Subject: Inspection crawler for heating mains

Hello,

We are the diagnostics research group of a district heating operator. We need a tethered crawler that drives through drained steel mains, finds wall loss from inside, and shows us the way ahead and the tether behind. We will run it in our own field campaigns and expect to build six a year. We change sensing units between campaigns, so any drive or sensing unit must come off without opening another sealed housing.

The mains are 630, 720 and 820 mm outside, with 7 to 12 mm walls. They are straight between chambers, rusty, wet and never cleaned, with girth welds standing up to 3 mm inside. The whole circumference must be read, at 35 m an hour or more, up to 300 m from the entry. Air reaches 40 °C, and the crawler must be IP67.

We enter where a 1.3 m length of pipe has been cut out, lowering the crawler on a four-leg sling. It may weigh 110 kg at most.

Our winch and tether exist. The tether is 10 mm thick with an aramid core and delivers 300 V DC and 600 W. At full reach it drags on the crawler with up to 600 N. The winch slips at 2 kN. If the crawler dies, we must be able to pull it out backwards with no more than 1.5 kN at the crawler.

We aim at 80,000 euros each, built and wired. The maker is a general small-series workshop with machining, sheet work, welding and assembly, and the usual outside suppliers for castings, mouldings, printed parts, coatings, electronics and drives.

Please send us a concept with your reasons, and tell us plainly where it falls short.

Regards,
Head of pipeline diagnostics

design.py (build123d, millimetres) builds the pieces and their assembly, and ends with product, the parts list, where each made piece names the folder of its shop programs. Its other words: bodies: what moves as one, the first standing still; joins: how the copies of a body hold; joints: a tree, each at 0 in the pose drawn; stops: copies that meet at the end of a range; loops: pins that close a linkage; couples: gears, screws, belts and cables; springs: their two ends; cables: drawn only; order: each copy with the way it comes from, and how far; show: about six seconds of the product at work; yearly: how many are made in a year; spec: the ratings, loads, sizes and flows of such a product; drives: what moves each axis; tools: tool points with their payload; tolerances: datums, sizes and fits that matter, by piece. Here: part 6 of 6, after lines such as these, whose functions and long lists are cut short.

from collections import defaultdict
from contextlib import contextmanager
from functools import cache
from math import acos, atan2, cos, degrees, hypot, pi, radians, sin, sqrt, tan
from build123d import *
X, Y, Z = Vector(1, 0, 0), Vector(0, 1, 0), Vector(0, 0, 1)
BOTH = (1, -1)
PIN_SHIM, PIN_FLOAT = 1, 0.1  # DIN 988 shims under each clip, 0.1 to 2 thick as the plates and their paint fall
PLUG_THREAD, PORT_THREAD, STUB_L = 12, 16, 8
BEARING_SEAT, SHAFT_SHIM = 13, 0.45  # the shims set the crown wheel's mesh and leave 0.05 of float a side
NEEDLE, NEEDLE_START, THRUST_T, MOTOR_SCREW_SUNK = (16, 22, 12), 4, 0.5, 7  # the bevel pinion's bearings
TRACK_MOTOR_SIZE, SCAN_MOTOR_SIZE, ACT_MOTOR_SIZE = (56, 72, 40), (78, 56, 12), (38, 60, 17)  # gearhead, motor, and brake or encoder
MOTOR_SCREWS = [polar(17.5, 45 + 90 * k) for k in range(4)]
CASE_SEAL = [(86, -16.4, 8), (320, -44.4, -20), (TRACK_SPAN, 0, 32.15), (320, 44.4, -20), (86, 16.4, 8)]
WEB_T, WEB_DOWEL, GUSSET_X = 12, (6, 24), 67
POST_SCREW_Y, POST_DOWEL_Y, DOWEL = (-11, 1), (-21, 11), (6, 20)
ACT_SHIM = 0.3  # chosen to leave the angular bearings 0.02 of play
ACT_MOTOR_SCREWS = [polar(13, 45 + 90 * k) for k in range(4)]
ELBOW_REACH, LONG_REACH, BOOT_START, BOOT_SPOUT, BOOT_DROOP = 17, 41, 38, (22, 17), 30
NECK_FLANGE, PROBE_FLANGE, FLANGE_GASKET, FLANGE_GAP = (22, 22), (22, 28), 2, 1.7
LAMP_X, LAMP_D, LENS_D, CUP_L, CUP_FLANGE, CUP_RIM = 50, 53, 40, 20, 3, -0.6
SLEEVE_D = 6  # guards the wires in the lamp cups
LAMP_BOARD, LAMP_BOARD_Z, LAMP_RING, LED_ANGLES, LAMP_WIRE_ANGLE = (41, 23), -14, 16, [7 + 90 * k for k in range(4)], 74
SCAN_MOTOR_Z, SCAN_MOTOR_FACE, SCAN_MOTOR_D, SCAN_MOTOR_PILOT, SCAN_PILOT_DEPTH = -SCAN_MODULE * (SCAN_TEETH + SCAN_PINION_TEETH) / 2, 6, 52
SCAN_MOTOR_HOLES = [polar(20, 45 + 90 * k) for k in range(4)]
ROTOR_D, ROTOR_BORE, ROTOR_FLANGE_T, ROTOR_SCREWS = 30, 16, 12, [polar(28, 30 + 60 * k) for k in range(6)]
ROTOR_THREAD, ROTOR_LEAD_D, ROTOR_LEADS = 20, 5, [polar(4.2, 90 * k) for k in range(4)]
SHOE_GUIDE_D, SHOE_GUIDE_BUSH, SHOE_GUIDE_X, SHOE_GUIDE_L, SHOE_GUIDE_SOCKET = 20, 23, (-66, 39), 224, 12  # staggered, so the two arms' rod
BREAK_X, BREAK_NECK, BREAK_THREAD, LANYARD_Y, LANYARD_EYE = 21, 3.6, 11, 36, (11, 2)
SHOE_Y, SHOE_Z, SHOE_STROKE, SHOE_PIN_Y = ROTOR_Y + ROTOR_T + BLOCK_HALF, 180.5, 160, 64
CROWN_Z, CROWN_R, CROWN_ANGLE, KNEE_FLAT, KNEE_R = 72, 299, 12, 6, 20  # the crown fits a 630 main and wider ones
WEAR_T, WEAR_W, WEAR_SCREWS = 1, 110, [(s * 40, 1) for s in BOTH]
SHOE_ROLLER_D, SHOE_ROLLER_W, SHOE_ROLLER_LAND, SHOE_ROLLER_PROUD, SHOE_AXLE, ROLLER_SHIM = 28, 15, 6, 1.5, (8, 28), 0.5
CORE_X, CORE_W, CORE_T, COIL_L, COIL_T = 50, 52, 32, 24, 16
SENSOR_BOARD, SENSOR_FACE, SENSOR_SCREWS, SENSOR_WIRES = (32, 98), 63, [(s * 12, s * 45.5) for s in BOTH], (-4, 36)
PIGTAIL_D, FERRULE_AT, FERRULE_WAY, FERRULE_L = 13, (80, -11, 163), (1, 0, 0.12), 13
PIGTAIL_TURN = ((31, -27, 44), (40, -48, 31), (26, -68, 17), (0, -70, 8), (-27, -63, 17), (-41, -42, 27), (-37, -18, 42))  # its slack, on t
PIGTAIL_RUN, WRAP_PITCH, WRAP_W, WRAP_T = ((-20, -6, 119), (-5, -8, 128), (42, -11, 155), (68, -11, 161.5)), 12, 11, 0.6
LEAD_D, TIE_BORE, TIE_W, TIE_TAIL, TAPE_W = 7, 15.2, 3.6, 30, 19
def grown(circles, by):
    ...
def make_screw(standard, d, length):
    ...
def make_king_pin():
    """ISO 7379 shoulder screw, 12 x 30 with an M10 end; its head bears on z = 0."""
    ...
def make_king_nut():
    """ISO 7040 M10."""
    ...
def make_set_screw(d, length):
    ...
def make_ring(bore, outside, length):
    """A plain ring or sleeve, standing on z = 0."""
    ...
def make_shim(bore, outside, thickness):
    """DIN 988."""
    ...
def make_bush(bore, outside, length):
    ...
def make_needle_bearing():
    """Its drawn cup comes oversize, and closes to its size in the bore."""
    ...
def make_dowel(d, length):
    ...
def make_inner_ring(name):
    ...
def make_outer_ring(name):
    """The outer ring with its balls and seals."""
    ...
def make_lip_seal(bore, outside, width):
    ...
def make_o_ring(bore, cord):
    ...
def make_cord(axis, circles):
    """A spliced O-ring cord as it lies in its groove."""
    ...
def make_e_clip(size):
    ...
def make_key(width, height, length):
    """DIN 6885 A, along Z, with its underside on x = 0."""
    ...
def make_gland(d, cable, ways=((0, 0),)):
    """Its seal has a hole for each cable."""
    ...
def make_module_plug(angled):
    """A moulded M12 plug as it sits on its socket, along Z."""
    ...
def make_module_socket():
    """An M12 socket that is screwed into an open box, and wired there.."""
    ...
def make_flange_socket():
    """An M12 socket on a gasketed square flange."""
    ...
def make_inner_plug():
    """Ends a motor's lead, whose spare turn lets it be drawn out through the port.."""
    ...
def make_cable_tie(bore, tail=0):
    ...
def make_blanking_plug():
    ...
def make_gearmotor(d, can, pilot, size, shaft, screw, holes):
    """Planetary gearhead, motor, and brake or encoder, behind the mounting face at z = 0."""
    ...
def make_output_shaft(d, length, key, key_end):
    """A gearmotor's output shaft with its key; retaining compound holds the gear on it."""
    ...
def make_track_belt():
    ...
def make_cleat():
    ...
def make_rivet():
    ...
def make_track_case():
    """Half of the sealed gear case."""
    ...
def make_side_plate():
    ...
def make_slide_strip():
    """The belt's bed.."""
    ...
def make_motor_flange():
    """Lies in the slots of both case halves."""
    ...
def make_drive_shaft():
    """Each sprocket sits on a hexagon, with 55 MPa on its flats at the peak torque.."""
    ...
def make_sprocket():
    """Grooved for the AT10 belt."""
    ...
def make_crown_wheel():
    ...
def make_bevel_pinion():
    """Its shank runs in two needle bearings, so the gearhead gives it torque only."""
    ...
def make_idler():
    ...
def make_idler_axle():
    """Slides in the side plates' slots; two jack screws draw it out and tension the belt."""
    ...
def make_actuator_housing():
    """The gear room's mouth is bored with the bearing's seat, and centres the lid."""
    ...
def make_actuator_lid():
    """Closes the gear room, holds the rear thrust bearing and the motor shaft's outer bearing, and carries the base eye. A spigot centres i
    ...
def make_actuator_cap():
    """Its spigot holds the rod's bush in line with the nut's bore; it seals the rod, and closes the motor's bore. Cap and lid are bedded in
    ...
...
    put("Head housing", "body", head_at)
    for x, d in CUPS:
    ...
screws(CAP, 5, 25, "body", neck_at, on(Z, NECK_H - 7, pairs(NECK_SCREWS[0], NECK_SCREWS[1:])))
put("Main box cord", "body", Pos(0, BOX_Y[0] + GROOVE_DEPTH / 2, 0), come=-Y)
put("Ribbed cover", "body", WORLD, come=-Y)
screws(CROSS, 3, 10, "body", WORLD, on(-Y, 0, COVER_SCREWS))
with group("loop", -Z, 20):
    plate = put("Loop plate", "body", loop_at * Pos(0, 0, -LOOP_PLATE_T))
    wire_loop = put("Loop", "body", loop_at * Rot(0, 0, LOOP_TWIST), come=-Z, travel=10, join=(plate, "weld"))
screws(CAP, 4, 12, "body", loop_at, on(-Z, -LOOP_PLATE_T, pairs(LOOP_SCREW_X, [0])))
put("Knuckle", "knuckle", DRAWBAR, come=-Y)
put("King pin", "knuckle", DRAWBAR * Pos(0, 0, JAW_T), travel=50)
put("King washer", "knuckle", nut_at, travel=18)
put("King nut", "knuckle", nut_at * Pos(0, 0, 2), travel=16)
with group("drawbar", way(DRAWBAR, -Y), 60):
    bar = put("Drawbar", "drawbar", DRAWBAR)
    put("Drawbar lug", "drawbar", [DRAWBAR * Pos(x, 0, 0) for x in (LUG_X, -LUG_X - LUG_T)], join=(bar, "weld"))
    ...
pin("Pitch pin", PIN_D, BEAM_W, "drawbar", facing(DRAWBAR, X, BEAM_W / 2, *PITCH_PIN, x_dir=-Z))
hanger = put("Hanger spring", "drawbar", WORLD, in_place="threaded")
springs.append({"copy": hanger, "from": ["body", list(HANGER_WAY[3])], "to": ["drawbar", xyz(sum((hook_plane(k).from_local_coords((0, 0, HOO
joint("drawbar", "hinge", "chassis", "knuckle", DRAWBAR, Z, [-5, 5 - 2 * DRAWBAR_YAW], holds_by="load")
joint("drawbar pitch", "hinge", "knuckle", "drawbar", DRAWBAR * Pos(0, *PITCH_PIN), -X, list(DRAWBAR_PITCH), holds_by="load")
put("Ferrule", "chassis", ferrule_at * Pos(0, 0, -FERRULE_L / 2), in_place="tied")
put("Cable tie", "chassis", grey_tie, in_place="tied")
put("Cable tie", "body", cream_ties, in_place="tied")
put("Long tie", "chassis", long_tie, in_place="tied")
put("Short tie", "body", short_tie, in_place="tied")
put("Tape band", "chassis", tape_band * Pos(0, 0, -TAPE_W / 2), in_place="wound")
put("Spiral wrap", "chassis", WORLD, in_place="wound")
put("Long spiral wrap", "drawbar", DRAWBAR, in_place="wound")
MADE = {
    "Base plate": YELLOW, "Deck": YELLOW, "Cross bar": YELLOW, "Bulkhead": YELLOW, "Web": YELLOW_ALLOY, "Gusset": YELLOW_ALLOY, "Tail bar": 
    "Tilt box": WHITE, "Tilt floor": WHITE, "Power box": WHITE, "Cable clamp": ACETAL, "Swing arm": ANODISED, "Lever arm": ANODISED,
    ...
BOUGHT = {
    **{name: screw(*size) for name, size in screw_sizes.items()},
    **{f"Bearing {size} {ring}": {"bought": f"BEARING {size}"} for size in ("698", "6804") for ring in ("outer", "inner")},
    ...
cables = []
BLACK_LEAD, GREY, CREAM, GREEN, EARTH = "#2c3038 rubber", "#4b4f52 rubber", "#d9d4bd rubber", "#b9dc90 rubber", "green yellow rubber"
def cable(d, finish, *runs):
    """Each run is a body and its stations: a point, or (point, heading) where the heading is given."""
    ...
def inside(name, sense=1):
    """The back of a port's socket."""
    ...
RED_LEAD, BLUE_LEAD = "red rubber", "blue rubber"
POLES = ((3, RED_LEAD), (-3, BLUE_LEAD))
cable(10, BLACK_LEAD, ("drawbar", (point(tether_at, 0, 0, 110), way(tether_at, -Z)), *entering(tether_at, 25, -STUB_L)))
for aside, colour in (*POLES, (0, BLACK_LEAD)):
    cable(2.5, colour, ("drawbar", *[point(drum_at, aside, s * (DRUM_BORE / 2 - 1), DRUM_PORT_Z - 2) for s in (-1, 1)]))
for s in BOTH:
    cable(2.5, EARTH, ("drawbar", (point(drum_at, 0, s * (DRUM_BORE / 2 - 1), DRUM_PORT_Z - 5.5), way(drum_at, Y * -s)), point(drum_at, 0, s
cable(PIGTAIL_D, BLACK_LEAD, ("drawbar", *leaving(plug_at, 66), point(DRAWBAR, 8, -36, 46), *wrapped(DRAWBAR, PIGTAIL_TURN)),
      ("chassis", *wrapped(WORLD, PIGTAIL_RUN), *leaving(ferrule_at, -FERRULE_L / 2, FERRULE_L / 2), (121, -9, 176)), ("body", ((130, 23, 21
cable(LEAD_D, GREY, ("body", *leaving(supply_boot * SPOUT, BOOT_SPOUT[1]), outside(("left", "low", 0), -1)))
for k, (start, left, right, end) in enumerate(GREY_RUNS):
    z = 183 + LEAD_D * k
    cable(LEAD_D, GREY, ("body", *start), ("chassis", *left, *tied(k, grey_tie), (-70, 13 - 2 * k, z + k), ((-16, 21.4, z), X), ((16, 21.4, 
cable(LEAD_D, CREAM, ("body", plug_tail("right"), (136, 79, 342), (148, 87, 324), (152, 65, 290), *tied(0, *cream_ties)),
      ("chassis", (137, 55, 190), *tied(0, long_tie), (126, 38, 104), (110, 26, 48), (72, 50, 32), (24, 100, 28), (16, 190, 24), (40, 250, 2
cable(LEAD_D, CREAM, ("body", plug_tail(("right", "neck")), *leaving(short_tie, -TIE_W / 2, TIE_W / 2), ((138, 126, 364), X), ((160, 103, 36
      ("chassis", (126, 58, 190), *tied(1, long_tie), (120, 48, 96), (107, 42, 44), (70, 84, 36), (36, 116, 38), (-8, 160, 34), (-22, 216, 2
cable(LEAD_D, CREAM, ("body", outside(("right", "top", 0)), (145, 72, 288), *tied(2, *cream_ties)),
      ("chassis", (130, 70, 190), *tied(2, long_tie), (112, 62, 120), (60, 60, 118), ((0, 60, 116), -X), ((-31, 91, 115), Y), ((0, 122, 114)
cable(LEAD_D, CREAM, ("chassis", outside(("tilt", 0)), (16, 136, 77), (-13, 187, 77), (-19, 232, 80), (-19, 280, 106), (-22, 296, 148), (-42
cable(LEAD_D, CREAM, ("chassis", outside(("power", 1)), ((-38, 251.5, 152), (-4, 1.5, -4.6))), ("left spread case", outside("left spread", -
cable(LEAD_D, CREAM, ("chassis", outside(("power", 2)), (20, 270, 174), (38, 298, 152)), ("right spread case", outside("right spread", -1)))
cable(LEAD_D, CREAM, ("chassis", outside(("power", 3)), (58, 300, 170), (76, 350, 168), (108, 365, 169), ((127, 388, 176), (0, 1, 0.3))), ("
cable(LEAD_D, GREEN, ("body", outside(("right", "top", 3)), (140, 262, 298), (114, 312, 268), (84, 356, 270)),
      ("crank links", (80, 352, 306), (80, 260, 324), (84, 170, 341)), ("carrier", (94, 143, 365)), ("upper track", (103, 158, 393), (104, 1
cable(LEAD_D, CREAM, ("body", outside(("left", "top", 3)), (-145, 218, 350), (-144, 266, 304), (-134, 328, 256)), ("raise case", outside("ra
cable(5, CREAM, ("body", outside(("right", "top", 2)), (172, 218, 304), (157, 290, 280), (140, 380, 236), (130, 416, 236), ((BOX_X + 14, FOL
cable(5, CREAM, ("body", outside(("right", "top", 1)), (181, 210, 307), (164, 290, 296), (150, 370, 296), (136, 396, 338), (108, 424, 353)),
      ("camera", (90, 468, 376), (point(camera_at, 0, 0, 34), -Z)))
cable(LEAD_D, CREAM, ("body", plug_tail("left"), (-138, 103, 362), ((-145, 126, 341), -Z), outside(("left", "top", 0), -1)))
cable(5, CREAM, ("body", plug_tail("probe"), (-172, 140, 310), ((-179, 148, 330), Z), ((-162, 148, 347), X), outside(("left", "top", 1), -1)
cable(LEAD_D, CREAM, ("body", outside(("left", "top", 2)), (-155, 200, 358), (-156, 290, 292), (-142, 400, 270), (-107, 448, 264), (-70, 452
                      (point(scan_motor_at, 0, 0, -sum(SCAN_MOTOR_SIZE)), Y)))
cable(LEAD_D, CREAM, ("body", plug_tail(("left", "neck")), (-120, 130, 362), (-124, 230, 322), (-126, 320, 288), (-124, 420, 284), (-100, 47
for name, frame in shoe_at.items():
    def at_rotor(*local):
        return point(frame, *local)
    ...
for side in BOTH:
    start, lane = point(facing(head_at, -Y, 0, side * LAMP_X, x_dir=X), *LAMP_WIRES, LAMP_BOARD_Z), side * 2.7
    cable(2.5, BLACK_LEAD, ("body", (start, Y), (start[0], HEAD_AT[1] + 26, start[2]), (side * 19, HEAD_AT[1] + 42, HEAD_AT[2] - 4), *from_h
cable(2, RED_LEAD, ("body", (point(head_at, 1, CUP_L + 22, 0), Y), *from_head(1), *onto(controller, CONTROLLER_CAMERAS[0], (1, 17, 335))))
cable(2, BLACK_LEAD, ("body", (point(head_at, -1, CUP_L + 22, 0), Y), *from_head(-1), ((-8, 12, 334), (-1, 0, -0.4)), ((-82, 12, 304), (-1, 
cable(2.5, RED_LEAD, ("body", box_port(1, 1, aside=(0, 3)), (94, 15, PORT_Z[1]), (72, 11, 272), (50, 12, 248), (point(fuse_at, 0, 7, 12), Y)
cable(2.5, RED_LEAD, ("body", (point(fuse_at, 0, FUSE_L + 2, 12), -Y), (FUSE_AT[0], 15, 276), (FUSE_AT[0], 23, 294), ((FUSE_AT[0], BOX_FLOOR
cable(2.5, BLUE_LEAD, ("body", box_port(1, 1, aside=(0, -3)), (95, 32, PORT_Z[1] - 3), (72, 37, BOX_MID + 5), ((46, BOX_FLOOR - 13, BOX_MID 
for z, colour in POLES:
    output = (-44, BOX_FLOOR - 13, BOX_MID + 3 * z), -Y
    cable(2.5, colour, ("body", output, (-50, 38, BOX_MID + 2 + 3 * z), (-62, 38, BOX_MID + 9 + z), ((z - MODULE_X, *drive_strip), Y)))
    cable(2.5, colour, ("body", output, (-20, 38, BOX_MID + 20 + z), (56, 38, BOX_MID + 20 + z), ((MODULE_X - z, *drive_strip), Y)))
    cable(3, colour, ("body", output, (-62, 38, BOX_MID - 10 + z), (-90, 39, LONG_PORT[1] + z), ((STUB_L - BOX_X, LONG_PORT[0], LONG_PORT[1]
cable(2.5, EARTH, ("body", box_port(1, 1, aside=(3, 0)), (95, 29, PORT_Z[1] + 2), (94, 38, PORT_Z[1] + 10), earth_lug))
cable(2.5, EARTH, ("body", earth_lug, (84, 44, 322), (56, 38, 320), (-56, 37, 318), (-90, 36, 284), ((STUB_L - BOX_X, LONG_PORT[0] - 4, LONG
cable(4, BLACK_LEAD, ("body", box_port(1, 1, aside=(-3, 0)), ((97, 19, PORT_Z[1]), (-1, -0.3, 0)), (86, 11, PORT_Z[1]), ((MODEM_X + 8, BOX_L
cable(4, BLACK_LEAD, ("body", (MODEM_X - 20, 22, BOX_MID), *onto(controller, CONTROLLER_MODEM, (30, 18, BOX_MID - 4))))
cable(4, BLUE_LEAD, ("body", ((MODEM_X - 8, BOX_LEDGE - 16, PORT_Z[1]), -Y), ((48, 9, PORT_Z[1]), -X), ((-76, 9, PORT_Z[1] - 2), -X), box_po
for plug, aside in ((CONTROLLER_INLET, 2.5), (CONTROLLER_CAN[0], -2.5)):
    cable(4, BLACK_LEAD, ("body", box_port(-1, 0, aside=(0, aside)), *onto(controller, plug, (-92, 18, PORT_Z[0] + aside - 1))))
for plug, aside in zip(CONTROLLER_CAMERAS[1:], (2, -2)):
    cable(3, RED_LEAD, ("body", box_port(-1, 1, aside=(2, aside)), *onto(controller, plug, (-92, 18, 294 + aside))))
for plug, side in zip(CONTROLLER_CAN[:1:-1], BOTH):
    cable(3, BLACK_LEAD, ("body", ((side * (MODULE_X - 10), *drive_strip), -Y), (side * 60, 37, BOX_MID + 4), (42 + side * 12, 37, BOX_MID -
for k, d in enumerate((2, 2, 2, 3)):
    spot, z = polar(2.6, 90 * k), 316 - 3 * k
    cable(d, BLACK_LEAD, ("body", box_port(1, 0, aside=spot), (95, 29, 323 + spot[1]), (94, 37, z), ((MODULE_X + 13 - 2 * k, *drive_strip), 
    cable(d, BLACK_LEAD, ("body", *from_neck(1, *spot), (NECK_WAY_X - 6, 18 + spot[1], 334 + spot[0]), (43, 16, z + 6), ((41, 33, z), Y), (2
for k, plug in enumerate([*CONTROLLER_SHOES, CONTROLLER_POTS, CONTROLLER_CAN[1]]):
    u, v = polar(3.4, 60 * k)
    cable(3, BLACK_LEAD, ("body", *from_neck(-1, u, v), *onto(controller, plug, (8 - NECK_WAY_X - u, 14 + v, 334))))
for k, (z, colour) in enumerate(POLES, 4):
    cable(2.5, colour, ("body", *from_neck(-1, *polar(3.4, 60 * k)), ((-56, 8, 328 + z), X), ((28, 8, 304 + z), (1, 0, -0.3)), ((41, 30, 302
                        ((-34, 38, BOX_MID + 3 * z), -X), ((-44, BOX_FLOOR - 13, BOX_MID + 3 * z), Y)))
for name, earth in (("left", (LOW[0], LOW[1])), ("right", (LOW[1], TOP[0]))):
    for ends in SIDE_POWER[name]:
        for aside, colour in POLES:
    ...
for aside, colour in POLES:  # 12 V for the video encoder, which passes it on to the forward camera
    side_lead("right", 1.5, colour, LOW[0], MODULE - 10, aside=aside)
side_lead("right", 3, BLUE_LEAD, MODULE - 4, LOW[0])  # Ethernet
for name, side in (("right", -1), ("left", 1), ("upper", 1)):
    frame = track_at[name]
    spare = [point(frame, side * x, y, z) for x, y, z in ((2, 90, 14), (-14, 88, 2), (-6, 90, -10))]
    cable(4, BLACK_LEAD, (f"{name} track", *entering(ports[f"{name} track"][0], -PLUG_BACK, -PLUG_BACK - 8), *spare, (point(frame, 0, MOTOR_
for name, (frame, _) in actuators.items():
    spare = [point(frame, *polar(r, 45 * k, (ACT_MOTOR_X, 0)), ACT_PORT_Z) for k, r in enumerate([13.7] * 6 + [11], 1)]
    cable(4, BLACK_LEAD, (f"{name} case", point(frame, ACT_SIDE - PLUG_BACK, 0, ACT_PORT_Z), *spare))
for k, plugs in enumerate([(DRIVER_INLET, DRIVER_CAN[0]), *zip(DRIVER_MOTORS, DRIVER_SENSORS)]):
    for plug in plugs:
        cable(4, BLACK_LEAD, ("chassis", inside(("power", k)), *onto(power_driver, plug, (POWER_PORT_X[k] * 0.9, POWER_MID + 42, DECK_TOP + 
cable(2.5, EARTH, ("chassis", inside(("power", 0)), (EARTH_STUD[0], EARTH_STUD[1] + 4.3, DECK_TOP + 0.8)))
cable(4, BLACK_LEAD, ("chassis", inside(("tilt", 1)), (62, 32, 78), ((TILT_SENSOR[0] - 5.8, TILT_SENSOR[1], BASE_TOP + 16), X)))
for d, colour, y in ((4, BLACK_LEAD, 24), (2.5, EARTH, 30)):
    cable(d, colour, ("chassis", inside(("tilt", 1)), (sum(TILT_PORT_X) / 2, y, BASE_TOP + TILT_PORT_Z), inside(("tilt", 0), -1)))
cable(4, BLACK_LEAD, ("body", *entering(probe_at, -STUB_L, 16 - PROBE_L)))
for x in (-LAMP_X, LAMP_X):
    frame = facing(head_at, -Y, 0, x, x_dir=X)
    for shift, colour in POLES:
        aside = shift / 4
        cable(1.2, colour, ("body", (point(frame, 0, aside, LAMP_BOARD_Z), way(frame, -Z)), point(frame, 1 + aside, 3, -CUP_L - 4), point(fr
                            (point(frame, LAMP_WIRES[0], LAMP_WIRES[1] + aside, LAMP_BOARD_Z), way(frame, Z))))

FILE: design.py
for name, frame in shoe_at.items():
    shoe, under = f"{name} shoe", frame * Pos(0, 0, SHOE_Z)
    leg, aisle = CORE_X - CORE_T / 2, (CORE_W + COIL_T) / 2
    cable(3, BLACK_LEAD, (shoe, inside(shoe), point(under, -38, aisle, 14), point(under, -8, 37, 22), point(under, 0, 38, COIL_Z + 12), (point(under, *SENSOR_WIRES, SENSOR_BOARD_Z), way(under, Z))))
    for side, (_, colour) in zip(BOTH, POLES):
        cable(2, colour, (shoe, inside(shoe), (point(under, -42, aisle - 3, 22 - 2 * side), way(under, X)), (point(under, side * leg, aisle, COIL_Z), way(under, Z))))
    cable(2, RED_LEAD, (shoe, (point(under, -leg, -aisle, COIL_Z), way(under, -Z)), point(under, 0, -aisle, COIL_Z - 16), (point(under, leg, -aisle, COIL_Z), way(under, Z))))

if __name__ == "__main__":
    assembly = Compound(children=[
        *[place * make_base_plate() for place in places["Base plate"]],  # Base plate
        *[place * make_tail_bar() for place in places["Tail bar"]],  # Tail bar
        *[place * make_screw("ISO4762", 6, 20) for place in places["Cap screw M6x20"]],  # Cap screw M6x20
        *[place * make_screw("ISO7380", 5, 10) for place in places["Button screw M5x10"]],  # Button screw M5x10
        *[place * make_bulkhead() for place in places["Bulkhead"]],  # Bulkhead
        *[place * make_screw("ISO10642", 6, 25) for place in places["Countersunk screw M6x25"]],  # Countersunk screw M6x25
        *[place * make_web() for place in places["Web"]],  # Web
        *[place * make_gusset() for place in places["Gusset"]],  # Gusset
        *[place * make_screw("ISO10642", 6, 30) for place in places["Countersunk screw M6x30"]],  # Countersunk screw M6x30
        *[place * make_dowel(*WEB_DOWEL) for place in places["Dowel 6x24"]],  # Dowel 6x24
        *[place * make_anchor() for place in places["Anchor"]],  # Anchor
        *[place * make_screw("ISO10642", 8, 25) for place in places["Countersunk screw M8x25"]],  # Countersunk screw M8x25
        *[place * make_tilt_box() for place in places["Tilt box"]],  # Tilt box
        *[place * make_inclinometer() for place in places["Inclinometer"]],  # Inclinometer
        *[place * make_screw("ISO4762", 3, 8) for place in places["Cap screw M3x8"]],  # Cap screw M3x8
        *[place * make_module_socket() for place in places["Module socket"]],  # Module socket
        *[place * make_module_plug(False) for place in places["Module plug"]],  # Module plug
        *[place * make_cord(Z, TILT_SEAL) for place in places["Tilt box cord"]],  # Tilt box cord
        *[place * make_tilt_floor() for place in places["Tilt floor"]],  # Tilt floor
        *[place * make_screw("ISO10642", 3, 10) for place in places["Countersunk screw M3x10"]],  # Countersunk screw M3x10
        *[place * make_screw("ISO7380", 4, 10) for place in places["Button screw M4x10"]],  # Button screw M4x10
        *[place * make_actuator_housing() for place in places["Actuator housing"]],  # Actuator housing
        *[place * make_gearmotor(32, 32, 16, ACT_MOTOR_SIZE, 8, 3, ACT_MOTOR_SCREWS) for place in places["Actuator gearmotor"]],  # Actuator gearmotor
        *[place * make_output_shaft(8, 26, 2, 14.7) for place in places["Actuator gearmotor shaft"]],  # Actuator gearmotor shaft
        *[place * make_motor_gear() for place in places["Motor gear"]],  # Motor gear
        *[place * make_outer_ring("698") for place in places["Bearing 698 outer"]],  # Bearing 698 outer
        *[place * make_inner_ring("698") for place in places["Bearing 698 inner"]],  # Bearing 698 inner
        *[place * make_lead_screw() for place in places["Lead screw"]],  # Lead screw
        *[place * make_outer_ring("7201") for place in places["Bearing 7201 outer"]],  # Bearing 7201 outer
        *[place * make_inner_ring("7201") for place in places["Bearing 7201 inner"]],  # Bearing 7201 inner
        *[place * make_key(4, 4, 10) for place in places["Key 4x4x10"]],  # Key 4x4x10
        *[place * make_screw_gear() for place in places["Screw gear"]],  # Screw gear
        *[place * make_lock_nut(10, 18, 4) for place in places["Lock nut M10"]],  # Lock nut M10
        *[place * make_shim(22, 32, ACT_SHIM) for place in places["Shim 22"]],  # Shim 22
        *[place * make_dowel(3, 10) for place in places["Dowel 3x10"]],  # Dowel 3x10
        *[place * make_actuator_lid() for place in places["Actuator lid"]],  # Actuator lid
        *[place * make_screw("ISO4762", 4, 20) for place in places["Cap screw M4x20"]],  # Cap screw M4x20

        *[place * make_actuator_cap() for place in places["Actuator cap"]],  # Actuator cap
        *[place * make_bush(22, 25, 8) for place in places["Bush 22x8"]],  # Bush 22x8
        *[place * make_lip_seal(22, 28, 4) for place in places["Wiper 22"]],  # Wiper 22
        *[place * make_actuator_rod() for place in places["Actuator rod"]],  # Actuator rod
        *[place * make_bush(16, 18, 20) for place in places["Bush 16x20"]],  # Bush 16x20
        *[place * make_actuator_nut() for place in places["Actuator nut"]],  # Actuator nut
        *[place * make_screw("ISO4762", 4, 16) for place in places["Cap screw M4x16"]],  # Cap screw M4x16
        *[place * make_flange_socket() for place in places["Flange socket"]],  # Flange socket
        *[place * make_inner_plug() for place in places["Inner plug"]],  # Inner plug
        *[place * make_screw("ISO4762", 2.5, 8) for place in places["Cap screw M2.5x8"]],  # Cap screw M2.5x8
        *[place * make_lever_arm() for place in places["Lever arm"]],  # Lever arm
        *[place * make_bush(12, 14, 12) for place in places["Bush 12x12"]],  # Bush 12x12
        *[place * make_lever_pin() for place in places["Lever pin"]],  # Lever pin
        *[place * make_swing_arm() for place in places["Swing arm"]],  # Swing arm
        *[place * make_long_pin() for place in places["Long pin"]],  # Long pin
        *[place * make_shim(12, 18, PIN_SHIM) for place in places["Shim 12"]],  # Shim 12
        *[place * make_e_clip(9) for place in places["E-clip 9"]],  # E-clip 9
        *[place * make_track_case() for place in places["Track case"]],  # Track case
        *[place * make_lip_seal(20, 28, 4) for place in places["Lip seal 20"]],  # Lip seal 20
        *[place * make_drive_shaft() for place in places["Drive shaft"]],  # Drive shaft
        *[place * make_key(6, 6, 20) for place in places["Key 6x6x20"]],  # Key 6x6x20
        *[place * make_crown_wheel() for place in places["Crown wheel"]],  # Crown wheel
        *[place * make_motor_flange() for place in places["Motor flange"]],  # Motor flange
        *[place * make_needle_bearing() for place in places["Needle bearing"]],  # Needle bearing
        *[place * make_gearmotor(42, 40, 22, TRACK_MOTOR_SIZE, 10, 4, MOTOR_SCREWS) for place in places["Track gearmotor"]],  # Track gearmotor
        *[place * make_output_shaft(10, 27, 3, 26) for place in places["Track gearmotor shaft"]],  # Track gearmotor shaft
        *[place * make_screw("ISO4762", 4, 30) for place in places["Cap screw M4x30"]],  # Cap screw M4x30
        *[place * make_shim(16, 26, THRUST_T) for place in places["Thrust washer"]],  # Thrust washer
        *[place * make_bevel_pinion() for place in places["Bevel pinion"]],  # Bevel pinion
        *[place * make_cord(X, CASE_SEAL) for place in places["Case cord"]],  # Case cord
        *[place * make_dowel(6, 60) for place in places["Dowel 6x60"]],  # Dowel 6x60
        *[place * make_sprocket() for place in places["Sprocket"]],  # Sprocket
        *[place * make_slide_strip() for place in places["Slide strip"]],  # Slide strip
        *[place * make_screw("ISO10642", 3, 8) for place in places["Countersunk screw M3x8"]],  # Countersunk screw M3x8
        *[place * make_track_belt() for place in places["Track belt"]],  # Track belt
        *[place * make_cleat() for place in places["Cleat"]],  # Cleat
        *[place * make_rivet() for place in places["Rivet"]],  # Rivet
        *[place * make_idler() for place in places["Idler"]],  # Idler
        *[place * make_idler_axle() for place in places["Idler axle"]],  # Idler axle
        *[place * make_outer_ring("6002") for place in places["Bearing 6002 outer"]],  # Bearing 6002 outer
        *[place * make_inner_ring("6002") for place in places["Bearing 6002 inner"]],  # Bearing 6002 inner
        *[place * make_outer_ring("6003") for place in places["Bearing 6003 outer"]],  # Bearing 6003 outer
        *[place * make_inner_ring("6003") for place in places["Bearing 6003 inner"]],  # Bearing 6003 inner
        *[place * make_shim(25, 35, SHAFT_SHIM) for place in places["Shim 25"]],  # Shim 25
        *[place * make_o_ring(14, 1.5) for place in places["O-ring 14"]],  # O-ring 14
        *[place * make_side_plate() for place in places["Side plate"]],  # Side plate
        *[place * make_screw("ISO4762", 4, 45) for place in places["Cap screw M4x45"]],  # Cap screw M4x45
        *[place * make_screw("ISO4762", 4, 40) for place in places["Cap screw M4x40"]],  # Cap screw M4x40
        *[place * make_blanking_plug() for place in places["Blanking plug"]],  # Blanking plug
        *[place * make_module_plug(True) for place in places["Module elbow"]],  # Module elbow
        *[place * make_screw("ISO4762", 8, 20) for place in places["Cap screw M8x20"]],  # Cap screw M8x20
        *[place * make_deck() for place in places["Deck"]],  # Deck
        *[place * make_cross_bar() for place in places["Cross bar"]],  # Cross bar
        *[place * make_screw("ISO10642", 4, 25) for place in places["Countersunk screw M4x25"]],  # Countersunk screw M4x25
        *[place * make_roller() for place in places["Roller"]],  # Roller
        *[place * make_lower_fork() for place in places["Lower fork"]],  # Lower fork
        *[place * make_bush(8, 10, 20) for place in places["Bush 8x20"]],  # Bush 8x20
        *[place * make_dowel(8, 30) for place in places["Dowel 8x30"]],  # Dowel 8x30
        *[place * make_screw("ISO4762", 5, 20) for place in places["Cap screw M5x20"]],  # Cap screw M5x20
        *[place * make_screw("ISO10642", 5, 20) for place in places["Countersunk screw M5x20"]],  # Countersunk screw M5x20
        *[place * make_screw("ISO4762", 6, 25) for place in places["Cap screw M6x25"]],  # Cap screw M6x25
        *[place * make_ring(4.3, 9, 0.8) for place in places["Chassis earth lug"]],  # Chassis earth lug
        *[place * make_screw("ISO4762", 4, 6) for place in places["Cap screw M4x6"]],  # Cap screw M4x6
        *[place * make_cord(Z, grown(POWER_ROOM, 3)) for place in places["Power box cord"]],  # Power box cord
        *[place * make_power_box() for place in places["Power box"]],  # Power box
        *[place * make_driver_board() for place in places["Driver board"]],  # Driver board
        *[place * make_screw("ISO4762", 3, 6) for place in places["Cap screw M3x6"]],  # Cap screw M3x6
        *[place * make_cable_clamp() for place in places["Cable clamp"]],  # Cable clamp
        *[place * make_screw("ISO4762", 3, 12) for place in places["Cap screw M3x12"]],  # Cap screw M3x12
        *[place * make_lift_tie() for place in places["Lift tie"]],  # Lift tie
        *[place * make_lift_link() for place in places["Lift link"]],  # Lift link
        *[place * make_screw("ISO10642", 8, 20) for place in places["Countersunk screw M8x20"]],  # Countersunk screw M8x20
        *[place * make_lift_sleeve() for place in places["Lift sleeve"]],  # Lift sleeve
        *[place * make_post() for place in places["Post"]],  # Post
        *[place * make_dowel(*DOWEL) for place in places["Dowel 6x20"]],  # Dowel 6x20
        *[place * make_short_pin() for place in places["Short pin"]],  # Short pin
        *[place * make_main_box() for place in places["Main box"]],  # Main box
        *[place * make_converter() for place in places["Converter"]],  # Converter
        *[place * make_module() for place in places["Servo drive"]],  # Servo drive
        *[place * make_ring(3.2, 7, 0.8) for place in places["Earth lug"]],  # Earth lug
        *[place * make_screw("ISO4762", 3, 5) for place in places["Cap screw M3x5"]],  # Cap screw M3x5
        *[place * make_controller_board() for place in places["Controller board"]],  # Controller board
        *[place * make_modem() for place in places["Tether modem"]],  # Tether modem
        *[place * make_fuse() for place in places["Fuse"]],  # Fuse
        *[place * make_cord(Y, BOX_SEAL) for place in places["Main box cord"]],  # Main box cord
        *[place * make_ribbed_cover() for place in places["Ribbed cover"]],  # Ribbed cover
        *[place * make_screw("ISO7046", 3, 10) for place in places["Cross screw M3x10"]],  # Cross screw M3x10
        *[place * make_cheek() for place in places["Cheek"]],  # Cheek
        *[place * make_side_box() for place in places["Side box"]],  # Side box
        *[place * make_module() for place in places["Video encoder"]],  # Video encoder
        *[place * make_module_socket() for place in places["Signal socket"]],  # Signal socket
        *[place * make_module_socket() for place in places["Power socket"]],  # Power socket
        *[place * make_module_plug(False) for place in places["Signal plug"]],  # Signal plug
        *[place * make_module_plug(True) for place in places["Signal elbow"]],  # Signal elbow
        *[place * make_module_plug(True) for place in places["Power elbow"]],  # Power elbow
        *[place * make_cord(X, SIDE_SEAL) for place in places["Side box cord"]],  # Side box cord
        *[place * make_side_lid() for place in places["Side lid"]],  # Side lid
        *[place * make_fold_drive() for place in places["Fold gearmotor"]],  # Fold gearmotor
        *[place * make_fold_shaft() for place in places["Fold gearmotor shaft"]],  # Fold gearmotor shaft
        *[place * make_mid_wall() for place in places["Mid wall"]],  # Mid wall
        *[place * make_module() for place in places["Auxiliary converter"]],  # Auxiliary converter
        *[place * make_front_wall() for place in places["Front wall"]],  # Front wall
        *[place * make_upper_fork() for place in places["Upper fork"]],  # Upper fork
        *[place * make_probe_head() for place in places["Probe head"]],  # Probe head
        *[place * make_probe_tube() for place in places["Probe tube"]],  # Probe tube
        *[place * make_ring(0, 19.9, 14) for place in places["Air sensor"]],  # Air sensor
        *[place * make_elbow(ELBOW_REACH, 50) for place in places["Elbow plug"]],  # Elbow plug
        *[place * make_screw("ISO4762", 3, 10) for place in places["Cap screw M3x10"]],  # Cap screw M3x10
        *[place * make_elbow(ELBOW_REACH, 50, NECK_FLANGE) for place in places["Neck elbow"]],  # Neck elbow
        *[place * make_elbow(ELBOW_REACH, 50, PROBE_FLANGE) for place in places["Probe elbow"]],  # Probe elbow
        *[place * make_flange_gasket(NECK_FLANGE) for place in places["Neck gasket"]],  # Neck gasket
        *[place * make_flange_gasket(PROBE_FLANGE) for place in places["Probe gasket"]],  # Probe gasket
        *[place * make_elbow(ELBOW_REACH, 84) for place in places["Tether elbow"]],  # Tether elbow
        *[place * make_elbow(LONG_REACH, 50) for place in places["Long elbow"]],  # Long elbow
        *[place * make_plug_boot() for place in places["Plug boot"]],  # Plug boot
        *[place * make_camera_mast() for place in places["Camera mast"]],  # Camera mast
        *[place * make_forward_camera() for place in places["Forward camera"]],  # Forward camera
        *[place * make_set_screw(4, 6) for place in places["Set screw M4x6"]],  # Set screw M4x6
        *[place * make_scanner_housing() for place in places["Scanner housing"]],  # Scanner housing
        *[place * make_gearmotor(SCAN_MOTOR_D, 40, SCAN_MOTOR_PILOT, SCAN_MOTOR_SIZE, PINION_BORE, 5, SCAN_MOTOR_HOLES) for place in places["Scanner gearmotor"]],  # Scanner gearmotor
        *[place * make_output_shaft(PINION_BORE, 30, 4, 28) for place in places["Scanner gearmotor shaft"]],  # Scanner gearmotor shaft
        *[place * make_scanner_pinion() for place in places["Scanner pinion"]],  # Scanner pinion
        *[place * make_outer_ring("6804") for place in places["Bearing 6804 outer"]],  # Bearing 6804 outer
        *[place * make_inner_ring("6804") for place in places["Bearing 6804 inner"]],  # Bearing 6804 inner
        *[place * make_outer_ring("6206") for place in places["Bearing 6206 outer"]],  # Bearing 6206 outer
        *[place * make_inner_ring("6206") for place in places["Bearing 6206 inner"]],  # Bearing 6206 inner
        *[place * make_cord(Y, SCAN_SEAL) for place in places["Scanner cord"]],  # Scanner cord
        *[place * make_scanner_cover() for place in places["Scanner cover"]],  # Scanner cover
        *[place * make_lip_seal(35, 47, 7) for place in places["Lip seal 35"]],  # Lip seal 35
        *[place * make_rotor_shaft() for place in places["Rotor shaft"]],  # Rotor shaft
        *[place * make_rotor_sleeve() for place in places["Rotor sleeve"]],  # Rotor sleeve
        *[place * make_key(8, 7, 28) for place in places["Key 8x7x28"]],  # Key 8x7x28
        *[place * make_rotor_gear() for place in places["Rotor gear"]],  # Rotor gear
        *[place * make_lock_nut(ROTOR_D, 45, 7) for place in places["Lock nut M30"]],  # Lock nut M30
        *[place * make_slip_ring() for place in places["Slip ring"]],  # Slip ring
        *[place * make_slip_ring_rotor() for place in places["Slip ring rotor"]],  # Slip ring rotor
        *[place * make_gland(ROTOR_THREAD, ROTOR_LEAD_D, tuple(ROTOR_LEADS)) for place in places["Rotor gland"]],  # Rotor gland
        *[place * make_rotor_beam() for place in places["Rotor beam"]],  # Rotor beam
        *[place * make_amplifier() for place in places["Coil amplifier"]],  # Coil amplifier
        *[place * make_screw("ISO4762", 4, 10) for place in places["Cap screw M4x10"]],  # Cap screw M4x10
        *[place * make_guide_block() for place in places["Guide block"]],  # Guide block
        *[place * make_bush(SHOE_GUIDE_D, SHOE_GUIDE_BUSH, 20) for place in places["Bush 20x20"]],  # Bush 20x20
        *[place * make_pusher() for place in places["Shoe actuator"]],  # Shoe actuator
        *[place * make_pusher_rod() for place in places["Shoe actuator rod"]],  # Shoe actuator rod
        *[place * make_shoe_guide_rod() for place in places["Shoe guide rod"]],  # Shoe guide rod
        *[place * make_crosshead() for place in places["Crosshead"]],  # Crosshead
        *[place * make_screw("ISO10642", 6, 16) for place in places["Countersunk screw M6x16"]],  # Countersunk screw M6x16
        *[place * make_shoe_carrier() for place in places["Shoe carrier"]],  # Shoe carrier
        *[place * make_break_bolt() for place in places["Break bolt"]],  # Break bolt
        *[place * make_shoe_bush() for place in places["Shoe bush"]],  # Shoe bush
        *[place * make_ring(5.3, *LANYARD_EYE) for place in places["Lanyard eye"]],  # Lanyard eye
        *[place * make_screw("ISO4762", 5, 12) for place in places["Cap screw M5x12"]],  # Cap screw M5x12
        *[place * make_shoe_spring() for place in places["Shoe spring"]],  # Shoe spring
        *[place * make_shoe() for place in places["Shoe"]],  # Shoe
        *[place * make_yoke() for place in places["Yoke"]],  # Yoke
        *[place * make_coil() for place in places["Excitation coil"]],  # Excitation coil
        *[place * make_sensor_board() for place in places["Sensor board"]],  # Sensor board
        *[place * make_screw("ISO4762", 2.5, 6) for place in places["Cap screw M2.5x6"]],  # Cap screw M2.5x6
        *[place * make_wear_plate() for place in places["Wear plate"]],  # Wear plate
        *[place * make_pole_shoe() for place in places["Pole shoe"]],  # Pole shoe
        *[place * make_screw("ISO7380", 3, 8) for place in places["Button screw M3x8"]],  # Button screw M3x8
        *[place * make_shoe_roller() for place in places["Shoe roller"]],  # Shoe roller
        *[place * make_outer_ring("698") for place in places["Bearing S698 outer"]],  # Bearing S698 outer
        *[place * make_inner_ring("698") for place in places["Bearing S698 inner"]],  # Bearing S698 inner
        *[place * make_shim(8, 14, ROLLER_SHIM) for place in places["Shim 8"]],  # Shim 8
        *[place * make_dowel(*SHOE_AXLE) for place in places["Roller axle"]],  # Roller axle
        *[place * make_screw("ISO4762", 4, 12) for place in places["Cap screw M4x12"]],  # Cap screw M4x12
        *[place * make_shoe_pin() for place in places["Shoe pin"]],  # Shoe pin
        *[place * make_screw("ISO4762", 8, 50) for place in places["Cap screw M8x50"]],  # Cap screw M8x50
        *[place * make_dowel(6, 45) for place in places["Dowel 6x45"]],  # Dowel 6x45
        *[place * make_crank_tie() for place in places["Crank tie"]],  # Crank tie
        *[place * make_crank_sleeve() for place in places["Crank sleeve"]],  # Crank sleeve
        *[place * make_crank_link() for place in places["Crank link"]],  # Crank link
        *[place * make_bush(12, 14, 20) for place in places["Bush 12x20"]],  # Bush 12x20
        *[place * make_screw("ISO4762", 8, 30) for place in places["Cap screw M8x30"]],  # Cap screw M8x30
        *[place * make_shaft_sleeve() for place in places["Shaft sleeve"]],  # Shaft sleeve
        *[place * make_cross_shaft() for place in places["Cross shaft"]],  # Cross shaft
        *[place * make_shim(16, 22, PIN_SHIM) for place in places["Shim 16"]],  # Shim 16
        *[place * make_e_clip(12) for place in places["E-clip 12"]],  # E-clip 12
        *[place * make_link_tie() for place in places["Link tie"]],  # Link tie
        *[place * make_plain_link() for place in places["Plain link"]],  # Plain link
        *[place * make_screw("ISO4762", 6, 35) for place in places["Cap screw M6x35"]],  # Cap screw M6x35
        *[place * make_beam_tie() for place in places["Beam tie"]],  # Beam tie
        *[place * make_beam() for place in places["Beam"]],  # Beam
        *[place * make_guide_bush() for place in places["Guide bush"]],  # Guide bush
        *[place * make_guide_rod() for place in places["Guide rod"]],  # Guide rod
        *[place * make_track_spring() for place in places["Track spring"]],  # Track spring
        *[place * make_bracket() for place in places["Bracket"]],  # Bracket
        *[place * make_screw("ISO10642", 5, 16) for place in places["Countersunk screw M5x16"]],  # Countersunk screw M5x16
        *[place * make_screw("ISO4762", 6, 50) for place in places["Cap screw M6x50"]],  # Cap screw M6x50
        *[place * make_beam_pin() for place in places["Beam pin"]],  # Beam pin
        *[place * make_spacer() for place in places["Spacer"]],  # Spacer
        *[place * make_trunnion() for place in places["Trunnion"]],  # Trunnion
        *[place * make_screw("ISO4762", 8, 35) for place in places["Cap screw M8x35"]],  # Cap screw M8x35
        *[place * make_screw("ISO4762", 8, 16) for place in places["Cap screw M8x16"]],  # Cap screw M8x16
        *[place * make_head_housing() for place in places["Head housing"]],  # Head housing
        *[place * make_lamp_cup() for place in places["Lamp cup"]],  # Lamp cup
        *[place * make_ring(4.6, SLEEVE_D, CUP_L + LAMP_BOARD_Z) for place in places["Wire sleeve"]],  # Wire sleeve
        *[place * make_lamp_board() for place in places["Lamp board"]],  # Lamp board
        *[place * make_screw("ISO1207", 2, 6) for place in places["Cheese screw M2x6"]],  # Cheese screw M2x6
        *[place * make_spot_lamp() for place in places["Spot lamp"]],  # Spot lamp
        *[place * make_window(LAMP_D - 3) for place in places["Lamp window"]],  # Lamp window
        *[place * make_lens_cup() for place in places["Lens cup"]],  # Lens cup
        *[place * make_camera_module() for place in places["Camera module"]],  # Camera module
        *[place * make_window(LENS_D - 3) for place in places["Lens window"]],  # Lens window
        *[place * make_head_gasket() for place in places["Head gasket"]],  # Head gasket
        *[place * make_head_face() for place in places["Head face"]],  # Head face
        *[place * make_screw("ISO2009", 2.5, 10) for place in places["Slotted screw M2.5x10"]],  # Slotted screw M2.5x10
        *[place * make_neck() for place in places["Neck"]],  # Neck
        *[place * make_screw("ISO4762", 5, 50) for place in places["Cap screw M5x50"]],  # Cap screw M5x50
        *[place * make_screw("ISO4762", 5, 25) for place in places["Cap screw M5x25"]],  # Cap screw M5x25
        *[place * make_loop_plate() for place in places["Loop plate"]],  # Loop plate
        *[place * make_loop() for place in places["Loop"]],  # Loop
        *[place * make_knuckle() for place in places["Knuckle"]],  # Knuckle
        *[place * make_king_pin() for place in places["King pin"]],  # King pin
        *[place * make_ring(10.5, 20, 2) for place in places["King washer"]],  # King washer
        *[place * make_king_nut() for place in places["King nut"]],  # King nut
        *[place * make_drawbar() for place in places["Drawbar"]],  # Drawbar
        *[place * make_drawbar_lug() for place in places["Drawbar lug"]],  # Drawbar lug
        *[place * make_tether_drum() for place in places["Tether drum"]],  # Tether drum
        *[place * make_tether_plug() for place in places["Tether plug"]],  # Tether plug
        *[place * make_gland(PORT_THREAD, 10) for place in places["Tether gland"]],  # Tether gland
        *[place * make_drum_cap() for place in places["Drum cap"]],  # Drum cap

        *[place * make_o_ring(30, 2) for place in places["O-ring 30"]],  # O-ring 30
        *[place * make_eye_bolt() for place in places["Eye bolt"]],  # Eye bolt
        *[place * make_snap_hook() for place in places["Snap hook"]],  # Snap hook
        *[place * make_pitch_pin() for place in places["Pitch pin"]],  # Pitch pin
        *[place * make_hanger_spring() for place in places["Hanger spring"]],  # Hanger spring
        *[place * make_ring(PIGTAIL_D, PIGTAIL_D + 1, FERRULE_L) for place in places["Ferrule"]],  # Ferrule
        *[place * make_cable_tie(TIE_BORE) for place in places["Cable tie"]],  # Cable tie
        *[place * make_cable_tie(TIE_BORE, TIE_TAIL) for place in places["Long tie"]],  # Long tie
        *[place * make_cable_tie(LEAD_D) for place in places["Short tie"]],  # Short tie
        *[place * make_ring(TIE_BORE, TIE_BORE + 1.2, TAPE_W) for place in places["Tape band"]],  # Tape band
        *[place * make_spiral_wrap(PIGTAIL_RUN) for place in places["Spiral wrap"]],  # Spiral wrap
        *[place * make_spiral_wrap(PIGTAIL_TURN) for place in places["Long spiral wrap"]],  # Long spiral wrap
    ])

product = {
    "name": "In-pipe inspection crawler",
    "yearly": 6,
    "pieces": {**{name: {"folder": name.lower().replace(" ", "_"), **kind} for name, kind in MADE.items()}, **BOUGHT},
    # Belts, cleats and rivets are listed with their tracks, though they run round them
    "bodies": bodies,
    # Glue is retaining compound on shafts and in seats, thread locker on nuts, silicone at windows, lamps and sensors, and potting resin in the shoes.
    # Under the actuators' lids and caps it is flange sealant. Every screw is set with thread locker too.
    "joins": joins,
    "joints": joints,
    "loops": loops,
    "couples": couples,
    "stops": stops,
    "springs": springs,
    # Only the track motors have brakes; spreads, lifts, shoes and camera are held by self-locking screws and a worm
    "drives": drives,
    # 300 V 2 A comes down the tether from the winch's supply, which has the breaker, the insulation monitor and the stop button.
    # 48 V 12.5 A, from the fused and current-limited converter in the main box; by the long elbow to the left box, and by a grey lead on to the right one:
    #   right and left track motors, brakes and encoders: two servo drives in the main box, cream leads from the two right plugs;
    #   upper track motor, brake and encoder: servo drive in the right box, green lead; scanner motor and encoder: servo drive in the left box;
    #   each of these leads has three phases and earth, a pair for the brake and a pair for the two-wire encoder;
    #   each shoe's coils, on doubled poles, and 5 V with CAN for its Hall board: its amplifier on the rotor, by the left neck plug and the slip ring.
    # 24 V 8 A, from the auxiliary converter in the left box, with CAN; by the upper left plug to the controller board, and by a grey lead to the right box:
    #   both spreads and the body lift, with their absolute encoders: driver board in the power box, by way of the tilt box and its inclinometer;
    #   camera fold and its potentiometer: driver board in the right box; upper lift, its absolute encoder and the air probe: driver board in the left box;
    #   both shoe actuators and their potentiometers: controller board, left neck plug, slip ring; lamps: controller board, through the neck.
    # 12 V 2 A, from the controller board: tether modem and head camera; with CAN, by the left neck plug, the slip ring's angle encoder;
    #   by the lower left plug and the third grey lead, the video encoder and the forward camera.
    # The Hall boards tell when a shoe meets the wall. Its actuator then goes on by half the float, or by the 12 mm left of its stroke in an 820 x 7 main, and the body lift evens the two readings at top and bottom.
    # Video: the head camera by that lead, and the forward camera by its own, to the encoder in the right box; its Ethernet comes back by that lead to the modem.
    # Earth: from the tether to the drum and the main box, and on with the 48 V and the chassis' supply to the deck.
    "cables": cables,
    "order": steps[0],
    # The dowel holes of the chassis and the body are reamed through both pieces once their screws are tight.
    "tolerances": {"together": [[plate, web] for plate in ("Base plate", "Deck") for web in ("Web", "Gusset")] + [["Post", "Deck"], ["Cheek", "Front wall"], ["Cheek", "Main box"]]},
    "tools": [{"on": f"Wear plate-{k + 1}", "at": point(frame, 0, 0, SHOE_Z + CROWN_Z + WEAR_T), "payload_kg": 4.5} for k, frame in enumerate(shoe_at.values())],
    # The survey feeds 89 mm a turn of the scanner, so the two 48 mm bands cover the wall: 11.1 mm/s at 7.5 rpm.
    # The field is reversed at 2 Hz and is weak for 57 ms each time: 14 mm of a 630 main's wall and 18 of an 820's, which the other Hall row, 22 mm away, reads at full field.
    "show": [
        {"move": {"right drive": 180, "left drive": 180, "upper drive": -180, "right spread": 5, "left spread": 5}, "seconds": 1},
        {"move": {"right spread": 0, "left spread": 0, "body lift": 30, "upper lift": 45, "camera fold": 90}, "light": True, "seconds": 1.5},
        {"move": {"scanner": 90, "first sensor": 95, "second sensor": 95}, "seconds": 1.2},
        {"move": {"scanner": 450, "right drive": 300, "left drive": 300, "upper drive": -300}, "seconds": 2.5, "steady": True},
    ],
    "spec": {"grams": 90000, "volts": 300, "watts": 600, "ip": 67},
}
